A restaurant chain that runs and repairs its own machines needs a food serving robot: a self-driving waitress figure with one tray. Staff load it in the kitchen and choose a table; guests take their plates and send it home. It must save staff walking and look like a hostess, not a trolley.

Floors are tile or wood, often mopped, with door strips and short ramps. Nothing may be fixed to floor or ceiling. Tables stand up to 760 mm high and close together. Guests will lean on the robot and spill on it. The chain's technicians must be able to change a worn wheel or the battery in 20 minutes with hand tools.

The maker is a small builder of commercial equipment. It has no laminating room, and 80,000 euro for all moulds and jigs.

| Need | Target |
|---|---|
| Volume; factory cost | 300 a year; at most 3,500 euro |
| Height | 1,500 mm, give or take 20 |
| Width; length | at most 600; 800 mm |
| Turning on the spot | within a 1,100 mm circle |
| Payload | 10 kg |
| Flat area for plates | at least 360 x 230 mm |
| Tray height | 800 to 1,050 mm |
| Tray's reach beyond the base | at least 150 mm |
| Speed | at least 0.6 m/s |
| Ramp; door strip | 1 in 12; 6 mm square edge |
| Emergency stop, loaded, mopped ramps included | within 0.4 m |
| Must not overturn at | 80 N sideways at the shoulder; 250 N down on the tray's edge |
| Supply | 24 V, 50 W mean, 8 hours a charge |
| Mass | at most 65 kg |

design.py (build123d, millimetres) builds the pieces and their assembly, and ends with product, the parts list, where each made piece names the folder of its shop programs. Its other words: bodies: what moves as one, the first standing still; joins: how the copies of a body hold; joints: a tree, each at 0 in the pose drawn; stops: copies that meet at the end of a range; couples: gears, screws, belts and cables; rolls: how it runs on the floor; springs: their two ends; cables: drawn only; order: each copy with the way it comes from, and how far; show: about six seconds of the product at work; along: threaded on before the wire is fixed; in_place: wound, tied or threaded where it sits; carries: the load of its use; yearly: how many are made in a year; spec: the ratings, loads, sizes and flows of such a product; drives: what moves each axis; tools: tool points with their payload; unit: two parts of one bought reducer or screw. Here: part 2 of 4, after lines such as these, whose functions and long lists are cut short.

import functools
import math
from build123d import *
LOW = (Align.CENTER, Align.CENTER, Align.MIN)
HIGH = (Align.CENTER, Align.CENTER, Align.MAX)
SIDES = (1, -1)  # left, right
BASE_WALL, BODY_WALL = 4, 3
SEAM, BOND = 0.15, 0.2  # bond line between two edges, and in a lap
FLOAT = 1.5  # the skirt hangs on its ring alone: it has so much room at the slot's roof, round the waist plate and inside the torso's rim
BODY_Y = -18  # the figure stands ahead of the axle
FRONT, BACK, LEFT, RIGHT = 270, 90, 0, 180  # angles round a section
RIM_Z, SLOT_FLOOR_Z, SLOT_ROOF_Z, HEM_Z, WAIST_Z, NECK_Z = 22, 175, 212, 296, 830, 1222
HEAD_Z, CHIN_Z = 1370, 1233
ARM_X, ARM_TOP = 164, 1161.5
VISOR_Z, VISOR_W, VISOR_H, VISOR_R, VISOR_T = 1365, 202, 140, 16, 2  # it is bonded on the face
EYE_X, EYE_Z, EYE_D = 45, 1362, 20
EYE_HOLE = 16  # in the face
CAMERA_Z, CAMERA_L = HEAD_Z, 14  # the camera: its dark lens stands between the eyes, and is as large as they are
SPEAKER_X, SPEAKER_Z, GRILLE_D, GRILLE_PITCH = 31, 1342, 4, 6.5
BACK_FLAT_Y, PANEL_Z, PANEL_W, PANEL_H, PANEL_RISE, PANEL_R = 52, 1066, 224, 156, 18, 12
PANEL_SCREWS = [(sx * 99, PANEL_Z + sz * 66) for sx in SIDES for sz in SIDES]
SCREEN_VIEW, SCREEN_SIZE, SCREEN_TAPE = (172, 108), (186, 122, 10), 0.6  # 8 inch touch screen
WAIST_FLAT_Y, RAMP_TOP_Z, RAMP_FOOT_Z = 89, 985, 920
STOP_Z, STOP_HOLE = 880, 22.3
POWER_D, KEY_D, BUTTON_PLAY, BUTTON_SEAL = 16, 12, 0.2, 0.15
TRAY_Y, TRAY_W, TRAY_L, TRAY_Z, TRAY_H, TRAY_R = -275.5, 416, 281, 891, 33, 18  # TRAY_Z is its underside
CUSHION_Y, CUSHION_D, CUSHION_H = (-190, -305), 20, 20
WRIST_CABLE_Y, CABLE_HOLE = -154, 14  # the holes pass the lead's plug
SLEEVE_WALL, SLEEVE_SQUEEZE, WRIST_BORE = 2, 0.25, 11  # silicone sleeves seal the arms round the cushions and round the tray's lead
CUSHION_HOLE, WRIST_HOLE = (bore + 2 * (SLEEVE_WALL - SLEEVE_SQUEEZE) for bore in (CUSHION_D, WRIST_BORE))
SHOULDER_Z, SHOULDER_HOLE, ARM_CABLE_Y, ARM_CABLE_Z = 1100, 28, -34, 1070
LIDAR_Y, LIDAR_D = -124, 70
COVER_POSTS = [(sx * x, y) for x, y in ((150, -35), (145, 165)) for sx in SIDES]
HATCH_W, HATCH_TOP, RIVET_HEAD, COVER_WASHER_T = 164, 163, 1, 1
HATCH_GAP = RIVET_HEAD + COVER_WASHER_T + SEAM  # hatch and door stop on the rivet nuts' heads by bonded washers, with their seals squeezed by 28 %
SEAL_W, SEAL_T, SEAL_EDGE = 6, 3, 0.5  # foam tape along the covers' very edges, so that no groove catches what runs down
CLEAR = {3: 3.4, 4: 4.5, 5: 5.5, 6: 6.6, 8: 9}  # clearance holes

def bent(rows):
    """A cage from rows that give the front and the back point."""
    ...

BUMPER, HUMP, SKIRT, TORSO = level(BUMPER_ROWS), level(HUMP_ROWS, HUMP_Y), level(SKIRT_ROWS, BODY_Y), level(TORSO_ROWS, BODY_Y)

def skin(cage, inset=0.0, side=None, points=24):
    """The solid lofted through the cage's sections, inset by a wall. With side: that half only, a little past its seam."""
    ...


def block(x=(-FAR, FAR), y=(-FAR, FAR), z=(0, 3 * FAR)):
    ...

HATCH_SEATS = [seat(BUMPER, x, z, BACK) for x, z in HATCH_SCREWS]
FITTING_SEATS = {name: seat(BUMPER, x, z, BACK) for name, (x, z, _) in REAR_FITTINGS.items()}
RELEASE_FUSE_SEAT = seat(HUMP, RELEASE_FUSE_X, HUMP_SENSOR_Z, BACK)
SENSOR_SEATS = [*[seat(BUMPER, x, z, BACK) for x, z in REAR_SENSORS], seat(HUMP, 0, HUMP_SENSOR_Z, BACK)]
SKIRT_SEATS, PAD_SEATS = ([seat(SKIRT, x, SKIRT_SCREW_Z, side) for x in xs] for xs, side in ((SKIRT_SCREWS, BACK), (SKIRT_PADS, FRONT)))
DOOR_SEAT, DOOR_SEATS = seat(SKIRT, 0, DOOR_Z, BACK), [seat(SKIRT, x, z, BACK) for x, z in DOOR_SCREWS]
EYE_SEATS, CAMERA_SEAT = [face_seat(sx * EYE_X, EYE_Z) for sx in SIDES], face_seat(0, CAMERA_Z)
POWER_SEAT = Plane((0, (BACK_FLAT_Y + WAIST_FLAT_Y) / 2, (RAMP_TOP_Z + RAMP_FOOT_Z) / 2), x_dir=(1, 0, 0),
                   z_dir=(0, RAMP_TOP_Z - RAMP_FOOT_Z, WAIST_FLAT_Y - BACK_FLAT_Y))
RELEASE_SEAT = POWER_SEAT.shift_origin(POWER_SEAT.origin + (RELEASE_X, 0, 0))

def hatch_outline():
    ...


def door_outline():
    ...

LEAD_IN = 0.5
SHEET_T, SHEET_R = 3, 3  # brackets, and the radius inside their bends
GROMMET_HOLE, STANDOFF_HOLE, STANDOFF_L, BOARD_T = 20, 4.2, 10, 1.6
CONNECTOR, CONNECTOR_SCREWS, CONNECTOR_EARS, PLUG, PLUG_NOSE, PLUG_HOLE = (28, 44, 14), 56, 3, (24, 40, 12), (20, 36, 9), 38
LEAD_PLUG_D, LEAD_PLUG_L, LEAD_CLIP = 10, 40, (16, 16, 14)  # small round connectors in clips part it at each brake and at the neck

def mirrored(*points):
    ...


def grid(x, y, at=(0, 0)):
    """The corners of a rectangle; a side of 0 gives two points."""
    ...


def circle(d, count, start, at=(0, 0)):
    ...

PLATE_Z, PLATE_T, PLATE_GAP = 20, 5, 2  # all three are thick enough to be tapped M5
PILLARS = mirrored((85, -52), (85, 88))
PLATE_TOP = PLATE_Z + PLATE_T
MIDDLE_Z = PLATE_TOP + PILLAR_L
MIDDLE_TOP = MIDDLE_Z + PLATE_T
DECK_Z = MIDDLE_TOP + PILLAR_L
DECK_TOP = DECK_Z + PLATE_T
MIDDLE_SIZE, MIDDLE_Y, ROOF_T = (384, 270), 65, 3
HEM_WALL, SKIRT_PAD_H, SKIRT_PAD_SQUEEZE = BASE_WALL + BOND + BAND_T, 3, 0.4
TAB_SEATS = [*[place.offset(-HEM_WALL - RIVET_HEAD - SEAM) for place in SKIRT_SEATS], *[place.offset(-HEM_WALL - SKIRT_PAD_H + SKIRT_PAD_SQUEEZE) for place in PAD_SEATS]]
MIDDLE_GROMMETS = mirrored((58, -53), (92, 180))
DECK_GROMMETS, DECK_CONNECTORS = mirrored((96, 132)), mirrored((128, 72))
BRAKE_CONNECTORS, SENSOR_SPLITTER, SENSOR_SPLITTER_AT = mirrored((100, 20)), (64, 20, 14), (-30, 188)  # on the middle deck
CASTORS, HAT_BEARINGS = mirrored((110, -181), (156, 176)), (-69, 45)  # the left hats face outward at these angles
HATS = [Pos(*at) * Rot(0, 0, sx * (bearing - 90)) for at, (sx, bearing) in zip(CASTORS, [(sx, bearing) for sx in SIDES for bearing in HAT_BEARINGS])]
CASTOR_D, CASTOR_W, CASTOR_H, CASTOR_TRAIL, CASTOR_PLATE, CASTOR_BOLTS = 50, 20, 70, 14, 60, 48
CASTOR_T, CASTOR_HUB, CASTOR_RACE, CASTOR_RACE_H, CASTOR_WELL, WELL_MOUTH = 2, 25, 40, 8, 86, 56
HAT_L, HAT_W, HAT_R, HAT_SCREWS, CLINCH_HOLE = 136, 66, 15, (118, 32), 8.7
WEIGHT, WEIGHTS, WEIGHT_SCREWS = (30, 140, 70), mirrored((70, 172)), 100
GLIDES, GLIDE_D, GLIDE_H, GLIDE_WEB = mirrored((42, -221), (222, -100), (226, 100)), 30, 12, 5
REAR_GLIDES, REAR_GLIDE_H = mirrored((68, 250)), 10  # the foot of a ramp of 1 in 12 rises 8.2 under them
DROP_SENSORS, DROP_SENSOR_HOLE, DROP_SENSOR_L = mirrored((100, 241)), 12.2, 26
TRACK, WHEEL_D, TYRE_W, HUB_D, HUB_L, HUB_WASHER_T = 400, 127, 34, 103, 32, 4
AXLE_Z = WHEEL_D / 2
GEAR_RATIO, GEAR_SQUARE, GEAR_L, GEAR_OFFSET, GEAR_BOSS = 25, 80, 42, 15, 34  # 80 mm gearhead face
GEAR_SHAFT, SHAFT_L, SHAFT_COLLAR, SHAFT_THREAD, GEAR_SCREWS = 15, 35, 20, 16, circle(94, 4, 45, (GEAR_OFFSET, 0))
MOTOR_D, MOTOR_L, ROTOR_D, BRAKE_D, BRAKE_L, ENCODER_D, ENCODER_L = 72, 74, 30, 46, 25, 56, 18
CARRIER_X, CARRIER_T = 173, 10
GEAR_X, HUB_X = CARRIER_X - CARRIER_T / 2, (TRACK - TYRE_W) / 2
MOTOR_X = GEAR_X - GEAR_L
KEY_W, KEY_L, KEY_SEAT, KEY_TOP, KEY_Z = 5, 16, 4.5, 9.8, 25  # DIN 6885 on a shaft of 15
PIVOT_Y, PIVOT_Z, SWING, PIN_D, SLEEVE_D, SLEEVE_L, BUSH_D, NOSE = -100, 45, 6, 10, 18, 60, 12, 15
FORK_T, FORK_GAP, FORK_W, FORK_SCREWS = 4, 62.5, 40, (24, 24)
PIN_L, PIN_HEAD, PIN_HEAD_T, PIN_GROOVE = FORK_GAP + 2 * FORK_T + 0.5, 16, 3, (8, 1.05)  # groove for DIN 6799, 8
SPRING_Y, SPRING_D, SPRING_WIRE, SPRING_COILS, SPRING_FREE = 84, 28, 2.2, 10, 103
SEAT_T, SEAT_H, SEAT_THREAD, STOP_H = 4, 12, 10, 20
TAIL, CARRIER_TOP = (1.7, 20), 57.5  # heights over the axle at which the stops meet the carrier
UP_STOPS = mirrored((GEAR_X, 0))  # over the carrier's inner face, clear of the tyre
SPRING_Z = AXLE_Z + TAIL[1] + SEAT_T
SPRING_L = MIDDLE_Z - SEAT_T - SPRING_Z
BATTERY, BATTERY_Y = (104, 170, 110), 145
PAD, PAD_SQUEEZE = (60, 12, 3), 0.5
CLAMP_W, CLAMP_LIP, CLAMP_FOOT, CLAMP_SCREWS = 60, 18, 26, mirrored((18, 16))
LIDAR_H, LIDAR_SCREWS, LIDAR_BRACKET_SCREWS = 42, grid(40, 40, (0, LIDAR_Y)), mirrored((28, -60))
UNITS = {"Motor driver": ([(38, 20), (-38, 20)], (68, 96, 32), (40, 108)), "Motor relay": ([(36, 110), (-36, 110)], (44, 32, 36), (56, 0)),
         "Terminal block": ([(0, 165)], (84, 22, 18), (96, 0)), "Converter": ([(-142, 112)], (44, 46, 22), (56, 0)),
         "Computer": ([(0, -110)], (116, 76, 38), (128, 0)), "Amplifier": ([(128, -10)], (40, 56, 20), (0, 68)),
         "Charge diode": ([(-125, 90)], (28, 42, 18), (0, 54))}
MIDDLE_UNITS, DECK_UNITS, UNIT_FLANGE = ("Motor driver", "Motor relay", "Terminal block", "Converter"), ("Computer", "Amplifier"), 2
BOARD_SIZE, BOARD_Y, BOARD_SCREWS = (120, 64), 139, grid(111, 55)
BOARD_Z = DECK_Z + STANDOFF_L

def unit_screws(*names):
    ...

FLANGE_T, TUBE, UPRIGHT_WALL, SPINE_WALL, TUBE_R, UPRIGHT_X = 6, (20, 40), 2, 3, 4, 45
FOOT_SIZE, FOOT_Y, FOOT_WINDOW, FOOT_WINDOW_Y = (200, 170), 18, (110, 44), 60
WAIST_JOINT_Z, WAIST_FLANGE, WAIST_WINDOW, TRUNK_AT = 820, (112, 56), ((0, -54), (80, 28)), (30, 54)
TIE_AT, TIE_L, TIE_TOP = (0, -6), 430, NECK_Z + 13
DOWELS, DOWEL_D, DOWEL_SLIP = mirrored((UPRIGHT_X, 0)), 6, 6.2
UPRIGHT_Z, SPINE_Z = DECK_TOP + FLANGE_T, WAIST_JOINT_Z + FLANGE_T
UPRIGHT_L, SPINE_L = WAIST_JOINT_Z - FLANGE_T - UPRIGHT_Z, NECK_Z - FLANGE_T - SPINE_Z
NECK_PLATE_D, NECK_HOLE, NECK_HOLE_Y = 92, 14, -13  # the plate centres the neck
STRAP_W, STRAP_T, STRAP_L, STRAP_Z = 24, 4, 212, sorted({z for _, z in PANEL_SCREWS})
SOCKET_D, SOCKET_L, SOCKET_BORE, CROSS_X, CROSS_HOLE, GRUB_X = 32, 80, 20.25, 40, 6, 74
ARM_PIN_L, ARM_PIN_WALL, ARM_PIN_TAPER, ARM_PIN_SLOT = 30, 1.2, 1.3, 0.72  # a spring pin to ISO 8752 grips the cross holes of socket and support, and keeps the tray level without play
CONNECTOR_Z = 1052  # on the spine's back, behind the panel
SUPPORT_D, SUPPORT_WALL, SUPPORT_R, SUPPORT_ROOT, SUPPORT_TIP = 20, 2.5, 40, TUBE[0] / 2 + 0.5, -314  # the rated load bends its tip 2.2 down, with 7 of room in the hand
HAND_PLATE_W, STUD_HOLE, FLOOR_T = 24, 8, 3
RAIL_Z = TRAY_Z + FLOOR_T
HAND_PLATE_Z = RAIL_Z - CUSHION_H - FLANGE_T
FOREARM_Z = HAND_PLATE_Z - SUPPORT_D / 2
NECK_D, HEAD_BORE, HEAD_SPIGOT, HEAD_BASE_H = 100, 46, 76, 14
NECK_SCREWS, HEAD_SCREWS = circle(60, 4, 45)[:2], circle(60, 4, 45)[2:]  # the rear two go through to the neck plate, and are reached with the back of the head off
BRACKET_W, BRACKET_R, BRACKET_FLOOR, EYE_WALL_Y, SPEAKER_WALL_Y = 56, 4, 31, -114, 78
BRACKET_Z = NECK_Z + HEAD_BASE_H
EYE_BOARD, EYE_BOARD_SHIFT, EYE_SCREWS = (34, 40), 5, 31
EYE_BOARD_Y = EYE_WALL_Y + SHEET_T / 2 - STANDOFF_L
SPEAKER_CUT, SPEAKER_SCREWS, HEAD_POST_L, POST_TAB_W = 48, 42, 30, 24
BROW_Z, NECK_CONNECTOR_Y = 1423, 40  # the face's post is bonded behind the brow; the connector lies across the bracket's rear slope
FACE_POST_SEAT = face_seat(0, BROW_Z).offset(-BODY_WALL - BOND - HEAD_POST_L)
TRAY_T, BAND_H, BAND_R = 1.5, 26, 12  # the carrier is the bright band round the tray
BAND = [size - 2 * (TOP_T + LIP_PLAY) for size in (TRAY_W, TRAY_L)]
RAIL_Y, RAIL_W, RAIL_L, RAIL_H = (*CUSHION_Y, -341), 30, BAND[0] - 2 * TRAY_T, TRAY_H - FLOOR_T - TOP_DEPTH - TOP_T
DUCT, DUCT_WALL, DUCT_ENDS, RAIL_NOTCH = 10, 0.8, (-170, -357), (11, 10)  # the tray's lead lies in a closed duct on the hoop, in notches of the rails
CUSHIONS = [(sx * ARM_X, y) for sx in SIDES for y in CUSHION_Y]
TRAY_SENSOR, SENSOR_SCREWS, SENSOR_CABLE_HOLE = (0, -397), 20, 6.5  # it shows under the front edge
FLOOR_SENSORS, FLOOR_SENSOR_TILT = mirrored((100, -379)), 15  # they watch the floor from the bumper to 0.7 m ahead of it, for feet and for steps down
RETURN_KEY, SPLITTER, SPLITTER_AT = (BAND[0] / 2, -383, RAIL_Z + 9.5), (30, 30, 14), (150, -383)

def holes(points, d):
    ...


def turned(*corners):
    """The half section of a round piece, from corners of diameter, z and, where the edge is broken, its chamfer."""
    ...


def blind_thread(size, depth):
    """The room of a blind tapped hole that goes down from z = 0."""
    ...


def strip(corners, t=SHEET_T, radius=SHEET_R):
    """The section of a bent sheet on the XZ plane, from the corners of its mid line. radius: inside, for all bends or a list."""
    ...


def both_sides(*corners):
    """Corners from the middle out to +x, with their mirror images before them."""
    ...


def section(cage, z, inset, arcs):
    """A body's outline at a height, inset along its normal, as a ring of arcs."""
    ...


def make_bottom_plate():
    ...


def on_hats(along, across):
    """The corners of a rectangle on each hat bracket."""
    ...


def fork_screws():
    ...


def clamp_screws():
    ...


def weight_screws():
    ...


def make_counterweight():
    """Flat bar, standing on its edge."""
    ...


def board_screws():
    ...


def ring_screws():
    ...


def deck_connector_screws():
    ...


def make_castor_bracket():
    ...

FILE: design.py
def make_carrier():
    """Origin on the axle; x runs to the robot's rear and y up. The same plate serves both sides."""
    pivot, side, tail, belly = PIVOT_Z - AXLE_Z, GEAR_SQUARE / 2 + 4, SPRING_Y + 16, -27
    with BuildPart() as carrier:
        with BuildSketch(Plane.XY.offset(-CARRIER_T / 2)) as outline:
            Polygon((PIVOT_Y - NOSE, pivot - NOSE), (PIVOT_Y, pivot - NOSE), (-side, belly), (side, belly), (58, TAIL[0]), (tail, TAIL[0]), (tail, TAIL[1]), (side, TAIL[1]),
                    (side, CARRIER_TOP), (-side, CARRIER_TOP), (PIVOT_Y + NOSE, pivot + NOSE), (PIVOT_Y - NOSE, pivot + NOSE), align=None)
            fillet(outline.vertices().group_by(Axis.X)[0], NOSE - 2)
            fillet(outline.vertices().filter_by(lambda corner: corner.X > PIVOT_Y + 1), 5)
            holes([(0, 0)], GEAR_BOSS)  # bored: it centres the gearbox
            holes([(PIVOT_Y, pivot)], SLEEVE_D + 0.3)
            holes([(across, up) for up, across in GEAR_SCREWS], CLEAR[5])
        extrude(amount=CARRIER_T)
        with Locations(Plane((SPRING_Y, TAIL[1], 0), z_dir=(0, 1, 0))):
            add(blind_thread(5, SEAT_THREAD), mode=Mode.SUBTRACT)
    return carrier.part


def make_spring_seat():
    flange, spigot = SPRING_D + 2, SPRING_D - 6
    with BuildPart() as spring_seat:
        revolve(turned((CLEAR[5], 0), (flange, 0), (flange, SEAT_T), (spigot, SEAT_T), (spigot, SEAT_H, 2), (CLEAR[5], SEAT_H)))
    return spring_seat.part


def make_spring():
    with BuildPart() as spring:
        Cylinder(SPRING_D / 2, SPRING_L, align=LOW)
        Hole(SPRING_D / 2 - SPRING_WIRE)
    return spring.part


def make_foot_plate():
    with BuildPart() as plate:
        with BuildSketch():
            with Locations((0, FOOT_Y)):
                RectangleRounded(*FOOT_SIZE, 15)
            with Locations((0, FOOT_WINDOW_Y)):
                RectangleRounded(*FOOT_WINDOW, 15, mode=Mode.SUBTRACT)
            holes(PILLARS, CLEAR[8])
            holes(mirrored((UPRIGHT_X, 0)), 10)  # vents
        extrude(amount=FLANGE_T)
    return plate.part


def box_tube(length, wall):
    with BuildPart() as tube:
        with BuildSketch():
            RectangleRounded(*TUBE, TUBE_R)
            offset(amount=-wall, mode=Mode.SUBTRACT)
        extrude(amount=length)
    return tube.part


def make_upright():
    return box_tube(UPRIGHT_L, UPRIGHT_WALL)


def make_spine():
    with BuildPart() as spine:
        add(box_tube(SPINE_L, SPINE_WALL))
        with BuildSketch(Plane.XZ):
            with Locations(*grid(0, CONNECTOR_SCREWS, (0, CONNECTOR_Z - SPINE_Z))):
                Circle(3 / 2)
        extrude(amount=-TUBE[1], mode=Mode.SUBTRACT)
    return spine.part


def make_waist_plate():
    """Its rim stands clear of the top of the skirt all round."""
    with BuildPart() as plate:
        with BuildSketch():
            add(section(SKIRT, WAIST_JOINT_Z, BASE_WALL + FLOAT, 12))
            holes([TIE_AT], 8)
            holes(DOWELS, DOWEL_D)  # reamed
            holes(mirrored(TRUNK_AT), PLUG_HOLE)
            with Locations(WAIST_WINDOW[0]):
                SlotOverall(*WAIST_WINDOW[1], mode=Mode.SUBTRACT)
        extrude(amount=FLANGE_T)
    return plate.part


def make_waist_flange():
    with BuildPart() as flange:
        with BuildSketch():
            RectangleRounded(*WAIST_FLANGE, 10)
            holes([TIE_AT], 12)
            holes(DOWELS, DOWEL_SLIP)
        extrude(amount=FLANGE_T)
    return flange.part


def make_neck_plate():
    with BuildPart() as plate:
        with BuildSketch():
            Circle(NECK_PLATE_D / 2)
            holes(NECK_SCREWS, 5)
            holes([(TIE_AT[0], TIE_AT[1] - BODY_Y)], CLEAR[8])
            holes([(0, NECK_HOLE_Y)], NECK_HOLE)
        extrude(amount=FLANGE_T)
    return plate.part


def make_back_strap():
    """Its middle lies on the spine at z = 0; its ends carry the torso and the back panel."""
    low, high = STRAP_T / 2, BACK_FLAT_Y - BODY_WALL - TUBE[1] / 2 - STRAP_T / 2
    with BuildPart() as strap:
        extrude(strip(both_sides((24, low), (24 + high - low, high), (STRAP_L / 2, high)), STRAP_T, STRAP_T), amount=STRAP_W / 2, both=True)
        with Locations(*mirrored((PANEL_SCREWS[0][0], 0))):
            Hole(4 / 2)
    return strap.part


def make_arm_socket():
    """Stands on the spine's side at z = 0; x points to the robot's rear."""
    with BuildPart() as socket:
        revolve(turned((SOCKET_BORE, 0), (SOCKET_D, 0), (SOCKET_D, SOCKET_L, LEAD_IN), (SOCKET_BORE, SOCKET_L, 1)))
        with Locations(Plane.YZ * Pos(0, CROSS_X - TUBE[0] / 2)):
            Hole(CROSS_HOLE / 2)
        with Locations(Plane.YZ * Pos(0, GRUB_X - TUBE[0] / 2)):
            Cylinder(6 / 2, SOCKET_D, align=LOW, mode=Mode.SUBTRACT)
    return socket.part


def make_left_arm_support():
    root = (SUPPORT_ROOT - ARM_X, 0, SHOULDER_Z)
    with BuildPart() as support:
        with BuildLine():
            FilletPolyline(root, (0, 0, SHOULDER_Z), (0, 0, FOREARM_Z), (0, SUPPORT_TIP, FOREARM_Z), radius=SUPPORT_R)
        with BuildSketch(Plane(root, z_dir=(1, 0, 0))):
            Circle(SUPPORT_D / 2)
            Circle(SUPPORT_D / 2 - SUPPORT_WALL, mode=Mode.SUBTRACT)
        sweep()
        with Locations(Plane.XZ * Pos(CROSS_X - ARM_X, SHOULDER_Z)):
            Cylinder(CROSS_HOLE / 2, 2 * SUPPORT_D, mode=Mode.SUBTRACT)
        with Locations(*[(0, y, FOREARM_Z) for y in CUSHION_Y]):  # room for the cushions' studs
            Cylinder(STUD_HOLE / 2, SUPPORT_D, align=LOW, mode=Mode.SUBTRACT)
    return support.part


def make_right_arm_support():
    return mirror(make_left_arm_support(), Plane.YZ)


def make_hand_plate():
    apart = CUSHION_Y[0] - CUSHION_Y[1]
    with BuildPart() as plate:
        with BuildSketch():
            SlotCenterToCenter(apart, HAND_PLATE_W, rotation=90)
            holes(grid(0, apart), 6)
        extrude(amount=FLANGE_T)
    return plate.part


def make_head_base():
    """The top of the neck: the head's front shell is bonded on its shoulder, and the rear shell stands on it."""
    shoulder = CHIN_Z - NECK_Z
    with BuildPart() as base:
        revolve(turned((HEAD_BORE, 0, 1), (NECK_D, 0, LEAD_IN), (NECK_D, shoulder), (HEAD_SPIGOT, shoulder),
                       (HEAD_SPIGOT, HEAD_BASE_H, LEAD_IN), (HEAD_BORE, HEAD_BASE_H, 1)))
        with Locations(*NECK_SCREWS):
            Hole(CLEAR[5] / 2)
        with Locations(*HEAD_SCREWS):
            Hole(4 / 2)
    return base.part


def eye_screws():
    return [p for sx in SIDES for p in grid(0, EYE_SCREWS, (sx * EYE_X, EYE_Z))]


def speaker_screws():
    return [p for sx in SIDES for p in grid(SPEAKER_SCREWS, SPEAKER_SCREWS, (sx * SPEAKER_X, SPEAKER_Z))]


def make_head_bracket():
    """A trough on the head base, with the eyes on its front wall and the face's post on a tab over them, and the speakers and the rear shell's post on its rear wall."""
    front, rear, floor = EYE_WALL_Y - BODY_Y, SPEAKER_WALL_Y - BODY_Y, SHEET_T / 2
    eyes, speakers, rise = EYE_Z - BRACKET_Z, SPEAKER_Z - BRACKET_Z, floor + rear - BRACKET_FLOOR
    post, lean = FACE_POST_SEAT.origin - FACE_POST_SEAT.z_dir * SHEET_T / 2, FACE_POST_SEAT.z_dir.Z / -FACE_POST_SEAT.z_dir.Y
    knee, at_post = Vector(front, post.Z - (post.Y - EYE_WALL_Y) / lean - BRACKET_Z), Vector(post.Y - BODY_Y, post.Z - BRACKET_Z)
    key_z = post.Z - (SPEAKER_WALL_Y - post.Y) * lean  # a key reaches the post's screw through the rear wall
    with BuildPart() as bracket:
        tab = [(front, eyes), knee, at_post + (at_post - knee).normalized() * POST_TAB_W / 2]
        extrude(Rot(0, 0, 90) * strip(tab, radius=BRACKET_R), amount=POST_TAB_W / 2, both=True)
        with Locations(Pos(0, -BODY_Y, -BRACKET_Z) * FACE_POST_SEAT.location):
            Cylinder(CLEAR[5] / 2, 3 * SHEET_T, mode=Mode.SUBTRACT)
        line = [(front, eyes), (front, floor - front - BRACKET_FLOOR), (-BRACKET_FLOOR, floor), (BRACKET_FLOOR, floor), (rear, rise), (rear, speakers)]
        extrude(Rot(0, 0, 90) * strip(line, radius=BRACKET_R), amount=BRACKET_W / 2, both=True)
        for y, z, size in ((front, eyes, (112, 48)), (rear, speakers, (120, 58)), (rear, HEAD_Z - BRACKET_Z, (POST_TAB_W, POST_TAB_W))):
            with BuildSketch(Plane.XZ.offset(-y)):
                with Locations((0, z)):
                    RectangleRounded(*size, 6)
            extrude(amount=SHEET_T / 2, both=True)
        for y, points, d in ((front, eye_screws(), STANDOFF_HOLE), (front, [(0, CAMERA_Z)], CABLE_HOLE), (rear, [(0, key_z)], CLEAR[6]),
                             (rear, [(0, HEAD_Z)], CLEAR[5]), (rear, speaker_screws(), 3), (rear, mirrored((SPEAKER_X, SPEAKER_Z)), SPEAKER_CUT)):
            with Locations(*[Plane((x, y, z - BRACKET_Z), z_dir=(0, 1, 0)) for x, z in points]):
                Cylinder(d / 2, SHEET_T, mode=Mode.SUBTRACT)
        with BuildSketch():
            with Locations(*HEAD_SCREWS):
                Circle(CLEAR[4] / 2)
            with Locations(*NECK_SCREWS):
                Circle(CLEAR[5] / 2)
            with Locations((0, -9)):
                Circle(22 / 2)
        extrude(amount=SHEET_T, mode=Mode.SUBTRACT)
    return bracket.part


def make_eye():
    """Opal acrylic, lit from behind. Its step seats on the face, and its head locates the visor."""
    with BuildPart() as eye:
        revolve(turned((0, -BODY_WALL), (EYE_HOLE - SEAM, -BODY_WALL, 0.3), (EYE_HOLE - SEAM, 0), (EYE_D - SEAM, 0), (EYE_D - SEAM, VISOR_T), (0, VISOR_T)))
    return eye.part


def make_eye_board():
    with BuildPart() as board:
        with BuildSketch():
            with Locations((-EYE_BOARD_SHIFT, 0)):
                RectangleRounded(*EYE_BOARD, 2)
            holes(grid(0, EYE_SCREWS), 3.2)
        extrude(amount=BOARD_T)
    return board.part


def make_main_board():
    with BuildPart() as board:
        with BuildSketch():
            RectangleRounded(*BOARD_SIZE, 2)
            holes(BOARD_SCREWS, 3.2)
        extrude(amount=BOARD_T)
    return board.part


def sensor_screws():
    return [p for at in (TRAY_SENSOR, *FLOOR_SENSORS) for p in grid(SENSOR_SCREWS, 0, at)]


def make_tray_carrier():
    """A hoop, butt-welded at the back. With the rails it is the tray's frame."""
    with BuildPart() as band:
        with BuildSketch():
            RectangleRounded(*BAND, BAND_R + TRAY_T)
            offset(amount=-TRAY_T, mode=Mode.SUBTRACT)
        extrude(amount=BAND_H)
        with Locations(Plane(Vector(RETURN_KEY) - (0, TRAY_Y, RAIL_Z), z_dir=(1, 0, 0))):
            Hole((KEY_D + BUTTON_PLAY) / 2, TRAY_T)
    return band.part


def make_tray_rail():
    leg = (RAIL_W - TRAY_T) / 2
    with BuildPart() as rail:
        extrude(Rot(0, 0, 90) * strip(both_sides((leg, TRAY_T / 2), (leg, RAIL_H)), TRAY_T, TRAY_T), amount=RAIL_L / 2, both=True)
        with Locations(*mirrored((ARM_X, 0))):
            Hole(CLEAR[6] / 2)
        with BuildSketch(Plane.XZ):  # both ends are notched, so that it fits either way round
            with Locations(*mirrored((RAIL_L / 2, RAIL_H))):
                RectangleRounded(2 * RAIL_NOTCH[0], 2 * RAIL_NOTCH[1], 1)
        extrude(amount=RAIL_W, both=True, mode=Mode.SUBTRACT)
    return rail.part


def make_tray_floor():
    """The tray's dark lower edge. It carries the sensors; the cushions pass through it to the rails."""
    with BuildPart() as floor:
        with BuildSketch():
            RectangleRounded(*BAND, BAND_R + TRAY_T)
            for points, d in ((CUSHIONS, CUSHION_D + 1), (sensor_screws(), CLEAR[3]), ([(ARM_X, WRIST_CABLE_Y)], WRIST_HOLE), ([TRAY_SENSOR, *FLOOR_SENSORS], SENSOR_CABLE_HOLE)):
                holes([(x, y - TRAY_Y) for x, y in points], d)
        extrude(amount=FLOOR_T)
    return floor.part


# ================================ Bought pieces ================================

def hexagon(across_flats, z, height, mode=Mode.ADD):
    extrude(Face(Wire.make_polygon([(x, y, z) for x, y in circle(across_flats / math.cos(math.pi / 6), 6, 30)])), amount=height, mode=mode)


def cylinder(d, z0, z1, mode=Mode.ADD):
    with Locations((0, 0, min(z0, z1))):
        Cylinder(d / 2, abs(z1 - z0), align=LOW, mode=mode)


def ring(bore, d, z0, z1):
    with BuildPart() as part:
        cylinder(d, z0, z1)
        Hole(bore / 2)
    return part.part


@functools.cache
def cap_screw(size, length):
    head, key = {5: (8.5, 4), 6: (10, 5)}[size]  # ISO 4762
    with BuildPart() as screw:
        revolve(turned((0, -length), (size, -length, 0.5), (size, 0), (head, 0), (head, size, 0.4), (0, size)))
        hexagon(key, size / 2, size, Mode.SUBTRACT)
    return screw.part


@functools.cache
def button_screw(size, length):
    head, height, key = 1.9 * size if size < 6 else 1.75 * size, 0.55 * size, {3: 2, 4: 2.5, 5: 3, 6: 4, 8: 5}[size]  # ISO 7380
    with BuildPart() as screw:
        with BuildSketch(Plane.XZ):
            with BuildLine():
                Polyline((0.4 * size, height), (0, height), (0, -length), (size / 2, -length), (size / 2, 0), (head / 2, 0), (head / 2, 0.15 * height))
                RadiusArc((head / 2, 0.15 * height), (0.4 * size, height), -size)
            make_face()
        revolve()
        hexagon(key, 0.4 * height, height, Mode.SUBTRACT)
    return screw.part


def make_hub_screw():
    with BuildPart() as screw:  # ISO 4017
        hexagon(10, 0, 4)
        add(stud(6, 25))
        cylinder(6, -1, 0)
    return screw.part


def stud(size, length, key=0):
    with BuildPart() as part:
        revolve(turned((0, -length), (size, -length, 0.6), (size, 0, 0.6), (0, 0)))
        if key:
            hexagon(key, -key, key, Mode.SUBTRACT)
    return part.part


@functools.cache
def nut(thread, across_flats, height, collar=0):
    with BuildPart() as part:
        hexagon(across_flats, 0, height)
        if collar:
            cylinder(across_flats - 1, height, height + collar)
        Hole(thread / 2)
    return part.part


def make_waist_dowel():
    with BuildPart() as dowel:
        revolve(turned((0, 0), (DOWEL_D, 0, 0.6), (DOWEL_D, 2 * FLANGE_T, 0.6), (0, 2 * FLANGE_T)))
    return dowel.part


def make_arm_pin():
    """Its slot faces -y, and is turned into the line of the load."""
    with BuildPart() as pin:
        Cylinder(CROSS_HOLE / 2, ARM_PIN_L, align=HIGH)
        chamfer(pin.edges().filter_by(GeomType.CIRCLE), ARM_PIN_TAPER, ARM_PIN_WALL / 2)
        Hole(CROSS_HOLE / 2 - ARM_PIN_WALL)
        Box(ARM_PIN_SLOT, CROSS_HOLE, ARM_PIN_L, align=(Align.CENTER, Align.MAX, Align.MAX), mode=Mode.SUBTRACT)
    return pin.part


def make_castor_nut():
    with BuildPart() as clinch_nut:
        revolve(turned((6, -0.9), (CLINCH_HOLE, -0.9), (CLINCH_HOLE, 0), (11, 0), (11, 4), (6, 4)))
    return clinch_nut.part


def make_face_post():
    """Its crowned foot is bonded inside the face."""
    with BuildPart() as post:
        revolve(turned((5, 0), (9, 0), (9, HEAD_POST_L - 1.7), (20, HEAD_POST_L - 1.7), (20, HEAD_POST_L - 0.4), (8, HEAD_POST_L), (0, HEAD_POST_L), (0, 12), (5, 12)))
    return post.part


def make_skirt_pad():
    with BuildPart() as pad:
        revolve(turned((0, 0), (10, 0), (8.4, -SKIRT_PAD_H), (0, -SKIRT_PAD_H)))
    return pad.part


def male_standoff(size, length, across_flats):
    with BuildPart() as post:
        hexagon(across_flats, 0, length)
        cylinder(size, -8, 0)
        cylinder(size, length - 2 * size, length, Mode.SUBTRACT)
    return post.part


def make_rivet_nut():
    """Drawn without the bulge that setting raises behind the sheet"""
    with BuildPart() as part:
        revolve(turned((5.2, RIVET_HEAD), (10, RIVET_HEAD), (10, 0), (7, 0), (7, -14.5, 0.4), (5, -14.5), (5, -9), (5.2, -9)))
    return part.part


def seal_track(outline):
    """The tape's track along a cover's edge."""
    with BuildSketch() as track:
        offset(outline, -SEAL_EDGE)
        offset(outline, -SEAL_EDGE - SEAL_W, mode=Mode.SUBTRACT)
    return track.sketch


def make_door_seal():
    with BuildPart() as seal:
        extrude(seal_track(door_outline()), amount=40, both=True)
        add(DOOR_SEAT.to_local_coords(skin(SKIRT, -HATCH_GAP, BACK)), mode=Mode.INTERSECT)
        add(DOOR_SEAT.to_local_coords(skin(SKIRT, SEAL_T - HATCH_GAP, BACK)), mode=Mode.SUBTRACT)
    return seal.part


def make_hatch_seal():
    """Over the top and down both sides; the hatch drains below."""
    with BuildPart() as seal:
        extrude(Plane.XZ.offset(-200) * seal_track(hatch_outline()), amount=-100)
        add(block(z=(0, RIM_Z + 10)), mode=Mode.SUBTRACT)
        add(skin(BUMPER, -HATCH_GAP, BACK), mode=Mode.INTERSECT)
        add(skin(BUMPER, SEAL_T - HATCH_GAP, BACK), mode=Mode.SUBTRACT)
    return seal.part


def make_glide(height):
    """Its flank slopes, and slides over an edge."""
    with BuildPart() as glide:
        revolve(turned((5.3, 0), (GLIDE_D, 0), (GLIDE_D, -3), (GLIDE_D - 10, -height), (11, -height), (11, -GLIDE_WEB), (5.3, -GLIDE_WEB)))
    return glide.part


def silicone_sleeve(bore, length):
    return ring(bore, bore + 2 * SLEEVE_WALL, 0, length)


def snap_bushing(hole, panel):
    """Its head lies on z = 0; four barbed fingers catch under the panel."""
    body, bore, end = hole - 0.1, hole - 2.5, -panel - 5
    with BuildPart() as bushing:
        revolve(turned((bore, 1.5, 0.4), (hole + 4, 1.5, 0.4), (hole + 4, 0), (body, 0), (body, -panel - 0.1), (body + 1, -panel - 0.1), (body - 0.6, end), (bore, end)))
        with PolarLocations(body / 2, 4):
            Box(4, 1.5, -end, align=HIGH, mode=Mode.SUBTRACT)
    return bushing.part


def make_rubber_stop():
    with BuildPart() as stop:
        revolve(turned((5.3, 0), (25, 0), (21, -STOP_H, 1.5), (11, -STOP_H), (11, -5.6), (5.3, -5.6)))
    return stop.part


def make_cushion():
    with BuildPart() as cushion:
        cylinder(CUSHION_D, 0, CUSHION_H)
        cylinder(6, -18, 0)
        cylinder(6, CUSHION_H - 6.5, CUSHION_H, Mode.SUBTRACT)
    return cushion.part


def make_bush():
    with BuildPart() as bush:
        revolve(turned((PIN_D, 1), (18, 1), (18, 0), (BUSH_D, 0), (BUSH_D, -9, LEAD_IN), (PIN_D, -9)))
    return bush.part


def make_e_clip():
    with BuildPart() as clip:
        add(ring(8, 16, 0, 1))
        Box(6.5, 10, 1, align=(Align.CENTER, Align.MIN, Align.MIN), mode=Mode.SUBTRACT)
    return clip.part


def make_key():
    with BuildPart() as key:
        with BuildSketch():
            SlotOverall(KEY_L, KEY_W)
        extrude(amount=KEY_W)
    return key.part


def make_gearbox():
    """Origin on its face, at the output shaft; x points up. Its gears and bearings are not drawn."""
    with BuildPart() as gearbox:
        with BuildSketch():
            with Locations((GEAR_OFFSET, 0)):
                RectangleRounded(GEAR_SQUARE, GEAR_SQUARE, 6)
        extrude(amount=-GEAR_L)
        cylinder(GEAR_BOSS - 0.03, 0, 3)
        cylinder(GEAR_SHAFT + 0.1, -GEAR_L, 3, Mode.SUBTRACT)
        with Locations((GEAR_OFFSET, 0)):
            cylinder(64, -GEAR_L, -14, Mode.SUBTRACT)
        with Locations(*GEAR_SCREWS):
            cylinder(5, -12, 0, Mode.SUBTRACT)
    return gearbox.part


def make_gearbox_output():
    collar = HUB_X - GEAR_X
    with BuildPart() as output:
        revolve(turned((0, -GEAR_L + 0.1), (GEAR_SHAFT, -GEAR_L + 0.1), (GEAR_SHAFT, 3.2), (SHAFT_COLLAR, 3.2), (SHAFT_COLLAR, collar), (GEAR_SHAFT - 0.02, collar),
                       (GEAR_SHAFT - 0.02, SHAFT_L, LEAD_IN), (6, SHAFT_L), (6, SHAFT_L - SHAFT_THREAD), (0, SHAFT_L - SHAFT_THREAD)))
        cylinder(2 * GEAR_OFFSET - 9, -26, -14.1)
        with BuildSketch(Plane.YZ.offset(KEY_SEAT)):
            with Locations((0, KEY_Z)):
                SlotOverall(KEY_L, KEY_W, rotation=90)
        extrude(amount=KEY_W, mode=Mode.SUBTRACT)
    return output.part


def make_motor_stator():
    """Origin on the gearbox's back. Case, end shields, stator stack and windings."""
    with BuildPart() as stator:
        revolve(turned((8.1, 0), (MOTOR_D, 0), (MOTOR_D, -MOTOR_L, 2), (8.1, -MOTOR_L), (8.1, -MOTOR_L + 8), (ROTOR_D + 1, -MOTOR_L + 8), (ROTOR_D + 1, -8), (8.1, -8)))
    return stator.part


def make_motor_rotor():
    with BuildPart() as rotor:
        cylinder(8, -MOTOR_L - BRAKE_L - 12, 26)
        cylinder(14, -MOTOR_L + 8.1, -8.1)
        cylinder(ROTOR_D, -MOTOR_L + 20, -20)
    return rotor.part


def make_motor_brake():
    """Springs close it whenever its coil has no current. Its disc and armature are not drawn."""
    with BuildPart() as brake:
        revolve(turned((8.5, 0), (BRAKE_D, 0), (BRAKE_D, -BRAKE_L, 1), (8.5, -BRAKE_L)))
    return brake.part


def make_encoder():
    with BuildPart() as encoder:
        revolve(turned((8.5, 0), (ENCODER_D, 0), (ENCODER_D, -ENCODER_L, 2), (0, -ENCODER_L), (0, -13), (8.5, -13)))
    return encoder.part


def make_hub():
    """Origin on the shaft's collar."""
    boss, rim, web = 30, HUB_D - 8, (TYRE_W / 2 - 3, TYRE_W / 2 + 3)
    with BuildPart() as hub:
        revolve(turned((GEAR_SHAFT, 0, LEAD_IN), (boss, 0), (boss, web[0]), (rim, web[0]), (rim, 0), (HUB_D, 0), (HUB_D, TYRE_W), (rim, TYRE_W), (rim, web[1]),
                       (boss, web[1]), (boss, HUB_L, LEAD_IN), (GEAR_SHAFT, HUB_L)))
        Box(KEY_TOP, KEY_W, HUB_L, align=(Align.MIN, Align.CENTER, Align.MIN), mode=Mode.SUBTRACT)
    return hub.part


def make_tyre():
    with BuildPart() as tyre:
        Cylinder(WHEEL_D / 2, TYRE_W, align=LOW)
        fillet(tyre.edges().filter_by(GeomType.CIRCLE), 6)
        Hole(HUB_D / 2)
    return tyre.part


def make_castor_plate():
    with BuildPart() as plate:
        with BuildSketch():
            RectangleRounded(CASTOR_PLATE, CASTOR_PLATE, 5)
            holes(grid(CASTOR_BOLTS, CASTOR_BOLTS), 6.2)
        extrude(amount=-CASTOR_T)
        crown = -2 * CASTOR_T - CASTOR_RACE_H - 0.2  # upper race, and the king pin riveted under the fork
        revolve(turned((0, -CASTOR_T), (30, -CASTOR_T), (37, -5.9), (8, -5.9), (8, crown), (12, crown), (8, crown - 2), (0, crown - 2)))
    return plate.part


def make_castor_fork():
    top, axle = -CASTOR_T - CASTOR_RACE_H, CASTOR_D / 2 - CASTOR_H
    with BuildPart() as fork:
        with BuildSketch(Plane.XZ) as side:
            Polygon((CASTOR_RACE / 2, top), (-CASTOR_RACE / 2, top), (-CASTOR_TRAIL - 10, axle - 8), (-CASTOR_TRAIL + 5, axle - 8), (CASTOR_RACE / 2, top - 8), align=None)
            fillet(side.vertices().group_by(Axis.Y)[0], 6)
        extrude(amount=CASTOR_HUB / 2 + CASTOR_T, both=True)
        with Locations((0, 0, top - CASTOR_T)):
            Box(2 * CASTOR_D, CASTOR_HUB, CASTOR_H, align=HIGH, mode=Mode.SUBTRACT)
        revolve(turned((0, top), (CASTOR_RACE, top), (37, -6), (0, -6)))
        cylinder(8.2, top - CASTOR_T, 0, Mode.SUBTRACT)
        with Locations(Plane.XZ * Pos(-CASTOR_TRAIL, axle)):
            Cylinder(6 / 2, CASTOR_HUB + 2 * CASTOR_T + 8)
    return fork.part


def make_castor_wheel():
    with BuildPart() as wheel:
        with Locations(Plane.XZ * Pos(-CASTOR_TRAIL, CASTOR_D / 2 - CASTOR_H)):
            Cylinder(CASTOR_D / 2, CASTOR_W)
            fillet(wheel.edges().filter_by(GeomType.CIRCLE), 3.2)
            with Locations((0, 0, CASTOR_W / 2), (0, 0, -CASTOR_W / 2)):
                Cylinder(38 / 2, 1.2, mode=Mode.SUBTRACT)
                Cylinder(33 / 2, 12, mode=Mode.SUBTRACT)
            Cylinder(14.8 / 2, CASTOR_HUB - 0.4)
            Hole(6.2 / 2)
    return wheel.part

def make_battery():
    with BuildPart() as battery:
        Box(*BATTERY, align=LOW)
        fillet(battery.edges(), 5)
        with Locations(*[(x, 0, 5) for x, _ in grid(CLAMP_W + 9.2, 0)]):  # ribs on its ends guide the clamps
            Box(8, BATTERY[1] + 2 * SHEET_T, BATTERY[2] - 10, align=LOW)
        with Locations(*[(sx * 43, BATTERY[1] / 2, 75) for sx in SIDES]):  # keyed sockets for the load and the charger
            Box(8, 16, 17)
    return battery.part


def make_battery_pad():
    with BuildPart() as pad:
        Box(*PAD, align=LOW)
    return pad.part


def make_lidar():
    with BuildPart() as lidar:
        revolve(turned((0, 0), (LIDAR_D, 0), (LIDAR_D, 20, 1), (LIDAR_D - 6, 20), (LIDAR_D - 6, 22), (LIDAR_D - 2, 22), (LIDAR_D - 4, LIDAR_H, 3), (0, LIDAR_H)))
        with Locations(*[(x, y - LIDAR_Y) for x, y in LIDAR_SCREWS]):
            cylinder(3, 0, 6, Mode.SUBTRACT)
    return lidar.part


def unit(name, fins=0, terminals=0):
    """A cased unit on a mounting flange, with cooling fins or a row of terminals on top."""
    _, (width, length, height), (across, along) = UNITS[name]
    with BuildPart() as case:
        with BuildSketch():
            RectangleRounded(max(width, across + 12), max(length, along + 12) if along else min(length, 24), 3)
            holes(grid(across, along), CLEAR[4])
        extrude(amount=UNIT_FLANGE)
        Box(width, length, height, align=LOW)
        for count, gap, depth in ((fins, 4, 6), (terminals, 9, 7)):
            if count:
                with Locations((0, 0, height)), GridLocations(width / count, 0, count, 1):
                    Box(gap, length, depth, align=HIGH, mode=Mode.SUBTRACT)
    return case.part


def fitting(front, thread, behind):
    """A part for a round hole in the bumper: its head's corners from the skin outward, its thread, and its depth."""
    with BuildPart() as part:
        revolve(turned((0, -behind), (thread - 1, -behind), (thread - 1, -12), (thread, -12), (thread, 0), *front))
    return part.part


def make_fuse_holder():
    return fitting([(15, 0), (15, 2), (13, 2), (13, 8, 1), (0, 8)], 12, 32)


def make_charge_socket():
    """Its contacts are sleeves, sunk in the insulator."""
    with BuildPart() as socket:
        add(fitting([(19, 0), (19, 2), (16, 2), (16, 8, 0.4), (0, 8)], 16, 16))
        with PolarLocations(3.8, 3, 90):
            cylinder(2.4, -1, 8, Mode.SUBTRACT)
    return socket.part


def make_charge_cap():
    """Soft rubber, pushed over the socket's nose. Its tether is not drawn"""
    with BuildPart() as cap:
        revolve(turned((15.9, 2), (19, 2), (19, 10, 1), (0, 10), (0, 8), (15.9, 8)))
    return cap.part


def make_drop_sensor():
    return fitting([(15, 0), (15, 2, 0.5), (10, 2), (10, 1), (0, 1)], 12, DROP_SENSOR_L)


def make_camera():
    """Stepped like an eye, with its lens sunk in a black bezel."""
    body, head = EYE_HOLE - SEAM, EYE_D - SEAM
    with BuildPart() as camera:
        revolve(turned((0, -CAMERA_L), (body, -CAMERA_L, LEAD_IN), (body, 0), (head, 0), (head, VISOR_T, 0.3), (13, VISOR_T), (10, 1), (0, 1)))
    return camera.part


def make_tray_sensor():
    with BuildPart() as sensor:
        Box(30, 26, 18, align=HIGH)
        fillet(sensor.edges().filter_by(Axis.Y).group_by(Axis.Z)[0], 8)
        with Locations(Plane((0, -13, -9), z_dir=(0, -1, 0))):
            cylinder(16, 0, 4)
            cylinder(12, 2, 4, Mode.SUBTRACT)
        with Locations(*grid(SENSOR_SCREWS, 0)):
            cylinder(3, -8, 0, Mode.SUBTRACT)
    return sensor.part


def make_floor_sensor():
    with BuildPart() as sensor:
        Box(28, 18, 10, align=HIGH)
        with Locations(Pos(0, 0, -10) * Rot(-FLOOR_SENSOR_TILT, 0, 0)):
            Box(12, 30, 10, align=HIGH, mode=Mode.SUBTRACT)
        with Locations(*grid(SENSOR_SCREWS, 0)):
            cylinder(3, -8, 0, Mode.SUBTRACT)
    return sensor.part


def push_body(d):
    with BuildPart() as body:
        revolve(turned((0, -1.5 * d), (d - 2, -1.5 * d), (d - 2, -12), (d, -12), (d, 0), (d + 2, 0), (d + 2, 1.5, 0.8), (d - 2.8, 1.5), (d - 2.8, -2.6), (0, -2.6)))
        with Locations(*[(x, 0, -1.5 * d) for x in (-2.5, 2.5)]):
            Box(0.5, 2.2, 5, align=HIGH)
    return body.part


def push_key(d):
    with BuildPart() as key:
        revolve(turned((0, -1), (d - 3, -1), (d - 3, 3.5, 0.3), (0, 3.5)))
    return key.part


def make_stop_body():
    with BuildPart() as body:
        revolve(turned((0, -13), (22, -13), (22, 0), (29.5, 0), (29.5, 11, 1), (18.3, 11), (18.3, 5), (0, 5)))
    return body.part


def make_stop_nut():
    with BuildPart() as ring_nut:
        add(ring(22, 29, -8, -2))
        with PolarLocations(29 / 2, 12):
            Hole(1.45)
    return ring_nut.part


def make_stop_head():
    with BuildPart() as head:
        cylinder(30, 20, 39)
        fillet(head.edges().group_by(Axis.Z)[-1], 9)
        cylinder(18, 10.2, 20)
    return head.part


def make_stop_contacts():
    with BuildPart() as contacts:
        with Locations((0, 0, -13)):
            Box(29.5, 29.5, 6, align=HIGH)
        with Locations(*[(x, 0, -19) for x in (-5, 5)]):
            Box(9.7, 38, 28, align=HIGH)
    return contacts.part


def make_screen():
    """Origin on its frame's face; its glass fills the panel's window."""
    with BuildPart() as screen:
        Box(*SCREEN_SIZE, align=HIGH)
        with BuildSketch():
            RectangleRounded(*SCREEN_VIEW, 3)
        extrude(amount=BODY_WALL)
    return screen.part


def make_screen_tape():
    with BuildPart() as tape:
        with BuildSketch():
            Rectangle(*SCREEN_SIZE[:2])
            Rectangle(SCREEN_VIEW[0] + 2, SCREEN_VIEW[1] + 2, mode=Mode.SUBTRACT)
        extrude(amount=SCREEN_TAPE)
    return tape.part


def make_connector():
    """The fixed half. Its leads leave at its sides."""
    with BuildPart() as connector:
        Box(12, CONNECTOR_SCREWS + 9, CONNECTOR_EARS, align=LOW)
        with Locations((0, 0, CONNECTOR_EARS)):
            Box(*CONNECTOR, align=LOW)
        with Locations((0, 0, CONNECTOR_EARS + CONNECTOR[2])):
            Box(*[size + 0.2 for size in PLUG_NOSE], align=HIGH, mode=Mode.SUBTRACT)
        with Locations(*grid(0, CONNECTOR_SCREWS)):
            Hole(CLEAR[3] / 2)
    return connector.part


def make_plug():
    """Origin under its connector. Its leads leave the hood toward +y."""
    with BuildPart() as plug:
        with Locations((0, 0, CONNECTOR_EARS + CONNECTOR[2])):
            Box(*PLUG, align=LOW)
            Box(*PLUG_NOSE, align=HIGH)
        chamfer(plug.edges().group_by(Axis.Z)[0], LEAD_IN)
        chamfer(plug.edges().group_by(Axis.Z)[-1].sort_by(Axis.Y)[0], 6)
    return plug.part


def make_lead_connector():
    """Both halves, plugged together along y in their clip."""
    with BuildPart() as connector:
        Box(*LEAD_CLIP, align=LOW)
        with Locations(Plane.XZ * Pos(0, LEAD_CLIP[2] / 2)):
            Cylinder(LEAD_PLUG_D / 2, LEAD_PLUG_L)
        chamfer(connector.edges().group_by(Axis.Y)[0] + connector.edges().group_by(Axis.Y)[-1], 1.5)
    return connector.part


def make_duct():
    """With its lid snapped on."""
    with BuildPart() as duct:
        with BuildSketch(Plane.XZ):
            Rectangle(DUCT, DUCT)
            offset(amount=-DUCT_WALL, mode=Mode.SUBTRACT)
        extrude(amount=DUCT_ENDS[0] - DUCT_ENDS[1])
    return duct.part


def make_splitter(size):
    with BuildPart() as splitter:
        Box(*size, align=LOW)
        chamfer(splitter.edges().group_by(Axis.Z)[-1], 1)
    return splitter.part


def make_speaker():
    with BuildPart() as speaker:
        with BuildSketch():
            RectangleRounded(52, 52, 8)
            holes(grid(SPEAKER_SCREWS, SPEAKER_SCREWS), CLEAR[3])
        extrude(amount=1)
        revolve(turned((0, -32), (40, -32), (40, -18), (44, -18), (SPEAKER_CUT - 1, 0), (0, 0)))
        revolve(turned((0, 1), (44, 1), (17, -14), (0, -11)), mode=Mode.SUBTRACT)
    return speaker.part


# The scarf's rows: y and z in front, y and z behind, half width, fullness
SCARF = bent([(-90, 1163, 46, 1178, 68, 2), (-90, 1178, 48, 1188, 67, 2), (-80, 1190, 42, 1195, 60, 2), (-72, 1196, 37, 1200, 54, 2), (-80, 1205, 42, 1205, 61, 2),
              (-71, 1213, 36, 1210, 53, 2), (-77, 1222, 40, 1219, 58, 2), (-71, 1231, 35, 1229, 53, 2)])
SCARF_KNOT, SCARF_ENDS = (0, 50, 1198), [(16, 34, 32), (-14, 34, -30)]


def make_scarf():
    with BuildPart() as scarf:
        add(skin(SCARF, points=16))
        with Locations(SCARF_KNOT):
            Sphere(14, rotation=(0, 90, 90))
        for way in map(Vector, SCARF_ENDS):
            for share, width, thick in ((0, 6, 4), (0.35, 10, 5), (0.7, 15, 5), (1.05, 3, 2)):
                with BuildSketch(Plane(Vector(SCARF_KNOT) + way * share, z_dir=way, x_dir=way.cross(Vector(1, 0, 0.6)))):
                    Ellipse(width, thick)
            loft()
        add(skin(TORSO, -0.1, points=48), mode=Mode.SUBTRACT)
        with Locations((0, BODY_Y)):
            cylinder(NECK_D + 0.06, NECK_Z - 12, CHIN_Z, Mode.SUBTRACT)
    return scarf.part


# ================================ Where the copies stand; the left ones come first ================================

UP, DOWN, AHEAD, BEHIND = (0, 0, 1), (0, 0, -1), (0, -1, 0), (0, 1, 0)


def on(points, z):
    return [Pos(x, y, z) for x, y in points]


def under(points, z):
    return [Pos(x, y, z) * Rot(180, 0, 0) for x, y in points]


def facing(way, y, points):
    """Places on an upright wall, from their x and z."""
    return [Plane((x, y, z), x_dir=(way[1], 0, 0), z_dir=way).location for x, z in points]


def outward(xs, points=((0, 0),), y=0, z=AXLE_Z, flip=1):
    """Places along an axle on both sides: z points outward and x up."""
    return [Plane((sx * x, y, z), x_dir=UP, z_dir=(flip * sx, 0, 0)).location * Pos(*p) for sx in SIDES for x in xs for p in points]


def lifted(seats, by):
    return [place.location * Pos(0, 0, by) for place in seats]


def unit_places(name):
    return on(UNITS[name][0], MIDDLE_TOP if name in MIDDLE_UNITS else DECK_TOP if name in DECK_UNITS else PLATE_TOP)


CASTOR_PLACES = [at * Rot(0, 0, -90) for at in on(CASTORS, CASTOR_H)]  # the wheels trail
CASTOR_HOLES = on_hats(CASTOR_BOLTS, CASTOR_BOLTS)
SPRINGS = mirrored((CARRIER_X, SPRING_Y))
BUTTON_SEATS = [POWER_SEAT.offset(BUTTON_SEAL), Plane(RETURN_KEY, z_dir=(1, 0, 0)), RELEASE_SEAT.offset(BUTTON_SEAL)]
STOP_SEAT = facing(BEHIND, WAIST_FLAT_Y, [(0, STOP_Z)])[0]
CONNECTOR_SEAT = Pos(0, TUBE[1] / 2, CONNECTOR_Z) * Rot(-90, 0, 0)
NUT_SEAT, SENSOR_NUT_SEATS = BASE_WALL + 0.15, [BASE_WALL + sag for sag in (0.3, 0.3, 0.07)]  # the nuts bridge the bumper's curve
SCREEN_SEAT = Pos(0, BACK_FLAT_Y + PANEL_RISE - BODY_WALL - SCREEN_TAPE, PANEL_Z) * Rot(-90, 0, 0)
BODY_SEAMS = [Pos(0, BODY_Y, 0) * Rot(0, 0, turn) for turn in (LEFT, RIGHT)]
ARM_SEAMS = [Pos(sx * ARM_X, 0, 0) * Rot(0, 0, 90) for sx in SIDES]
HEAD_POST_SEAT = facing(BEHIND, SPEAKER_WALL_Y + SHEET_T / 2, [(0, HEAD_Z)])[0]
SLOPE_SEAT = Plane((0, NECK_CONNECTOR_Y, BRACKET_Z + SHEET_T / 2 + NECK_CONNECTOR_Y - BODY_Y - BRACKET_FLOOR), x_dir=(0, -1, -1), z_dir=(0, -1, 1)).offset(SHEET_T / 2)
RIVET_NUTS = {"Bumper-1": HATCH_SEATS, "Skirt back-1": DOOR_SEATS, "Skirt ring-1": TAB_SEATS[:len(SKIRT_SEATS)]}
RIVET_NUT_SHEETS = [sheet for sheet, seats in RIVET_NUTS.items() for _ in seats]
HUB_SCREW, UNIT_SCREW = "Hub screw with thread lock", "Middle deck screw with thread lock"
AT = {
    "Castor bracket": [Pos(0, 0, PLATE_TOP) * hat for hat in HATS],
    "Castor plate": [Pos(0, 0, CASTOR_H) * hat for hat in HATS],
    "Castor bolt": under(CASTOR_HOLES, CASTOR_H - CASTOR_T),
    "Castor nut": on(CASTOR_HOLES, CASTOR_H + SHEET_T),
    "Castor bracket screw": on(on_hats(*HAT_SCREWS), PLATE_TOP + SHEET_T),
    "Pivot bracket": on(mirrored((CARRIER_X, PIVOT_Y)), PLATE_TOP),
    "Pivot bracket screw": on(fork_screws(), PLATE_TOP + FORK_T),
    "Pivot pin": outward([CARRIER_X + FORK_GAP / 2 + FORK_T], y=PIVOT_Y, z=PIVOT_Z),
    "Pivot clip": outward([CARRIER_X + FORK_GAP / 2 + FORK_T - PIN_L - 1], y=PIVOT_Y, z=PIVOT_Z),
    "Pivot sleeve": outward([CARRIER_X], y=PIVOT_Y, z=PIVOT_Z),
    "Outer bush": outward([CARRIER_X + SLEEVE_L / 2], y=PIVOT_Y, z=PIVOT_Z),
    "Inner bush": outward([CARRIER_X - SLEEVE_L / 2], y=PIVOT_Y, z=PIVOT_Z, flip=-1),
    "Carrier": [Pos(sx * CARRIER_X, 0, AXLE_Z) * Plane.YZ.location for sx in SIDES],
    "Gearbox": outward([GEAR_X]),
    "Motor": outward([MOTOR_X], [(GEAR_OFFSET, 0)]),
    "Motor brake": outward([MOTOR_X - MOTOR_L], [(GEAR_OFFSET, 0)]),
    "Encoder": outward([MOTOR_X - MOTOR_L - BRAKE_L], [(GEAR_OFFSET, 0)]),
    "Gearbox screw": outward([GEAR_X + CARRIER_T], GEAR_SCREWS),
    "Wheel key": [at * Pos(KEY_SEAT, 0, KEY_Z) * Rot(0, 90, 0) for at in outward([GEAR_X])],
    "Hub": outward([HUB_X]),
    "Hub washer": outward([HUB_X + HUB_L]),
    HUB_SCREW: outward([HUB_X + HUB_L + HUB_WASHER_T]),
    "Spring": on(SPRINGS, SPRING_Z),
    "Spring seat": on(SPRINGS, SPRING_Z - SEAT_T) + under(SPRINGS, MIDDLE_Z),
    "Lower seat screw": on(SPRINGS, SPRING_Z - SEAT_T + SEAT_H),
    "Upper seat screw": under(SPRINGS, MIDDLE_Z - SEAT_H),
    "Rubber stop": under(SPRINGS, PLATE_TOP) + on(UP_STOPS, MIDDLE_Z),
    "Rubber stop screw": on(SPRINGS, PLATE_TOP + 5.6) + under(UP_STOPS, MIDDLE_Z - 5.6),
    "Battery pad": on(grid(0, BATTERY[1] - 2 * CLAMP_LIP + PAD[1], (0, BATTERY_Y)), PLATE_TOP + BATTERY[2]),
    "Battery clamp": [Pos(0, BATTERY_Y + way * BATTERY[1] / 2, PLATE_TOP) * Rot(0, 0, 90 * way) for way in (-1, 1)],
    "Battery clamp screw": on(clamp_screws(), PLATE_TOP + SHEET_T),
    "Counterweight": on(WEIGHTS, PLATE_TOP),
    "Counterweight screw": under(weight_screws(), PLATE_Z),
    "Glide": on(GLIDES, PLATE_Z),
    "Rear glide": on(REAR_GLIDES, PLATE_Z),
    "Glide screw": under(GLIDES + REAR_GLIDES, PLATE_Z - GLIDE_WEB),
    "Drop sensor": under(DROP_SENSORS, PLATE_Z),
    "Diode screw": on(unit_screws("Charge diode"), PLATE_TOP + UNIT_FLANGE),
    "Pillar": on(PILLARS, PLATE_TOP) + on(PILLARS, MIDDLE_TOP),
    "Pillar screw": under(PILLARS, PLATE_Z) + on(PILLARS, UPRIGHT_Z),
    "Pillar stud": on(PILLARS, MIDDLE_TOP + 15),
    "Grommet": on(MIDDLE_GROMMETS, MIDDLE_TOP),
    "Brake connector": on(BRAKE_CONNECTORS, MIDDLE_TOP),
    "Deck grommet": on(DECK_GROMMETS, DECK_TOP),
    "Deck connector": on(DECK_CONNECTORS, DECK_TOP),
    "Cover post": on(COVER_POSTS, MIDDLE_TOP),
    "Cover screw": on(COVER_POSTS, SLOT_ROOF_Z + ROOF_T),
    UNIT_SCREW: on(unit_screws(*MIDDLE_UNITS), MIDDLE_TOP + UNIT_FLANGE),
    "Top deck screw": on(unit_screws(*DECK_UNITS), DECK_TOP + UNIT_FLANGE),
    "Lidar screw": under(LIDAR_SCREWS, MIDDLE_TOP),
    "Lidar bracket screw": on(LIDAR_BRACKET_SCREWS, MIDDLE_TOP + SHEET_T),
    "Board standoff": on(board_screws(), DECK_Z),
    "Board screw": on(board_screws(), BOARD_Z + BOARD_T),
    "Ring screw": on(ring_screws(), DECK_TOP + SHEET_T),
    "Skirt screw": lifted(SKIRT_SEATS, 0.05),
    "Rivet nut": lifted([place for seats in RIVET_NUTS.values() for place in seats], 0),
    "Hatch washer": lifted(HATCH_SEATS, RIVET_HEAD),
    "Door washer": lifted(DOOR_SEATS, RIVET_HEAD),
    "Skirt pad": [place.location * Rot(180, 0, 0) for place in TAB_SEATS[len(SKIRT_SEATS):]],
    "Door screw": lifted(DOOR_SEATS, HATCH_GAP + BODY_WALL + 0.05),
    "Hatch screw": lifted(HATCH_SEATS, HATCH_GAP + BODY_WALL),
    "Fitting nut": lifted([*[FITTING_SEATS[name] for name in ("breaker", "fuse", "charge fuse")], RELEASE_FUSE_SEAT], -NUT_SEAT - 3) + on(DROP_SENSORS, PLATE_TOP),
    "Rear sensor": lifted(SENSOR_SEATS, 0),
    "Rear sensor nut": [place.location * Pos(0, 0, -depth - 4) for place, depth in zip(SENSOR_SEATS, SENSOR_NUT_SEATS)],
    "Upright": on(mirrored((UPRIGHT_X, 0)), UPRIGHT_Z),
    "Waist dowel": on(DOWELS, WAIST_JOINT_Z - FLANGE_T),
    "Back strap": facing(BEHIND, TUBE[1] / 2, [(0, z) for z in STRAP_Z]),
    "Arm socket": [Plane((sx * TUBE[0] / 2, 0, SHOULDER_Z), x_dir=BEHIND, z_dir=(sx, 0, 0)).location for sx in SIDES],
    "Arm pin": facing(BEHIND, ARM_PIN_L / 2, mirrored((CROSS_X, SHOULDER_Z))),
    "Arm set screw": facing(BEHIND, SUPPORT_D / 2 + 6, mirrored((GRUB_X, SHOULDER_Z))),
    "Connector screw": [CONNECTOR_SEAT * at for at in on(grid(0, CONNECTOR_SCREWS), CONNECTOR_EARS)] + on(deck_connector_screws(), DECK_TOP + CONNECTOR_EARS),
    "Hand plate": on(mirrored((ARM_X, sum(CUSHION_Y) / 2)), HAND_PLATE_Z),
    "Cushion": on(CUSHIONS, RAIL_Z - CUSHION_H),
    "Tray washer": on(CUSHIONS, RAIL_Z + TRAY_T),
    "Tray screw": on(CUSHIONS, RAIL_Z + TRAY_T + 1),
    "Tray rail": on([(0, y) for y in RAIL_Y], RAIL_Z),
    "Floor sensor": on(FLOOR_SENSORS, TRAY_Z),
    "Sensor screw": on(sensor_screws(), RAIL_Z),
    "Push button": lifted(BUTTON_SEATS, 0),
    "Button nut": [place.location * Pos(0, 0, -wall - 3) for place, wall in zip(BUTTON_SEATS, (BODY_WALL + BUTTON_SEAL, TRAY_T, BODY_WALL + BUTTON_SEAL))],
    "Panel post": facing(BEHIND, BACK_FLAT_Y, PANEL_SCREWS),
    "Panel screw": facing(BEHIND, BACK_FLAT_Y + PANEL_RISE, PANEL_SCREWS),
    "Neck screw": [Pos(0, BODY_Y) * at for at in on(NECK_SCREWS, BRACKET_Z + SHEET_T)],
    "Head bracket screw": [Pos(0, BODY_Y) * at for at in on(HEAD_SCREWS, BRACKET_Z + SHEET_T)],
    "Eye": lifted(EYE_SEATS, 0),
    "Eye standoff": facing(AHEAD, EYE_WALL_Y + SHEET_T / 2, eye_screws()),
    "Eye board": [Plane((sx * EYE_X, EYE_BOARD_Y, EYE_Z), x_dir=(sx, 0, 0), z_dir=AHEAD).location for sx in SIDES],
    "Eye board screw": facing(AHEAD, EYE_BOARD_Y - BOARD_T, eye_screws()),
    "Speaker": facing(BEHIND, SPEAKER_WALL_Y + SHEET_T / 2, mirrored((SPEAKER_X, SPEAKER_Z))),
    "Speaker screw": facing(BEHIND, SPEAKER_WALL_Y + SHEET_T / 2 + 1, speaker_screws()),
}

if __name__ == "__main__":
    assembly = Compound(children=[
        Pos(0, 0, PLATE_Z) * make_bottom_plate(),  # Bottom plate-1
        *[at * make_glide(GLIDE_H) for at in AT["Glide"]],  # Glide
        *[at * make_glide(REAR_GLIDE_H) for at in AT["Rear glide"]],  # Rear glide
        *[at * button_screw(5, 12) for at in AT["Glide screw"]],  # Glide screw
        *[at * make_counterweight() for at in AT["Counterweight"]],  # Counterweight
        *[at * button_screw(8, 25) for at in AT["Counterweight screw"]],  # Counterweight screw
        *[at * make_drop_sensor() for at in AT["Drop sensor"]],  # Drop sensor
        *[at * make_castor_bracket() for at in AT["Castor bracket"]],  # Castor bracket
        *[at * make_castor_plate() for at in AT["Castor plate"]],  # Castor plate
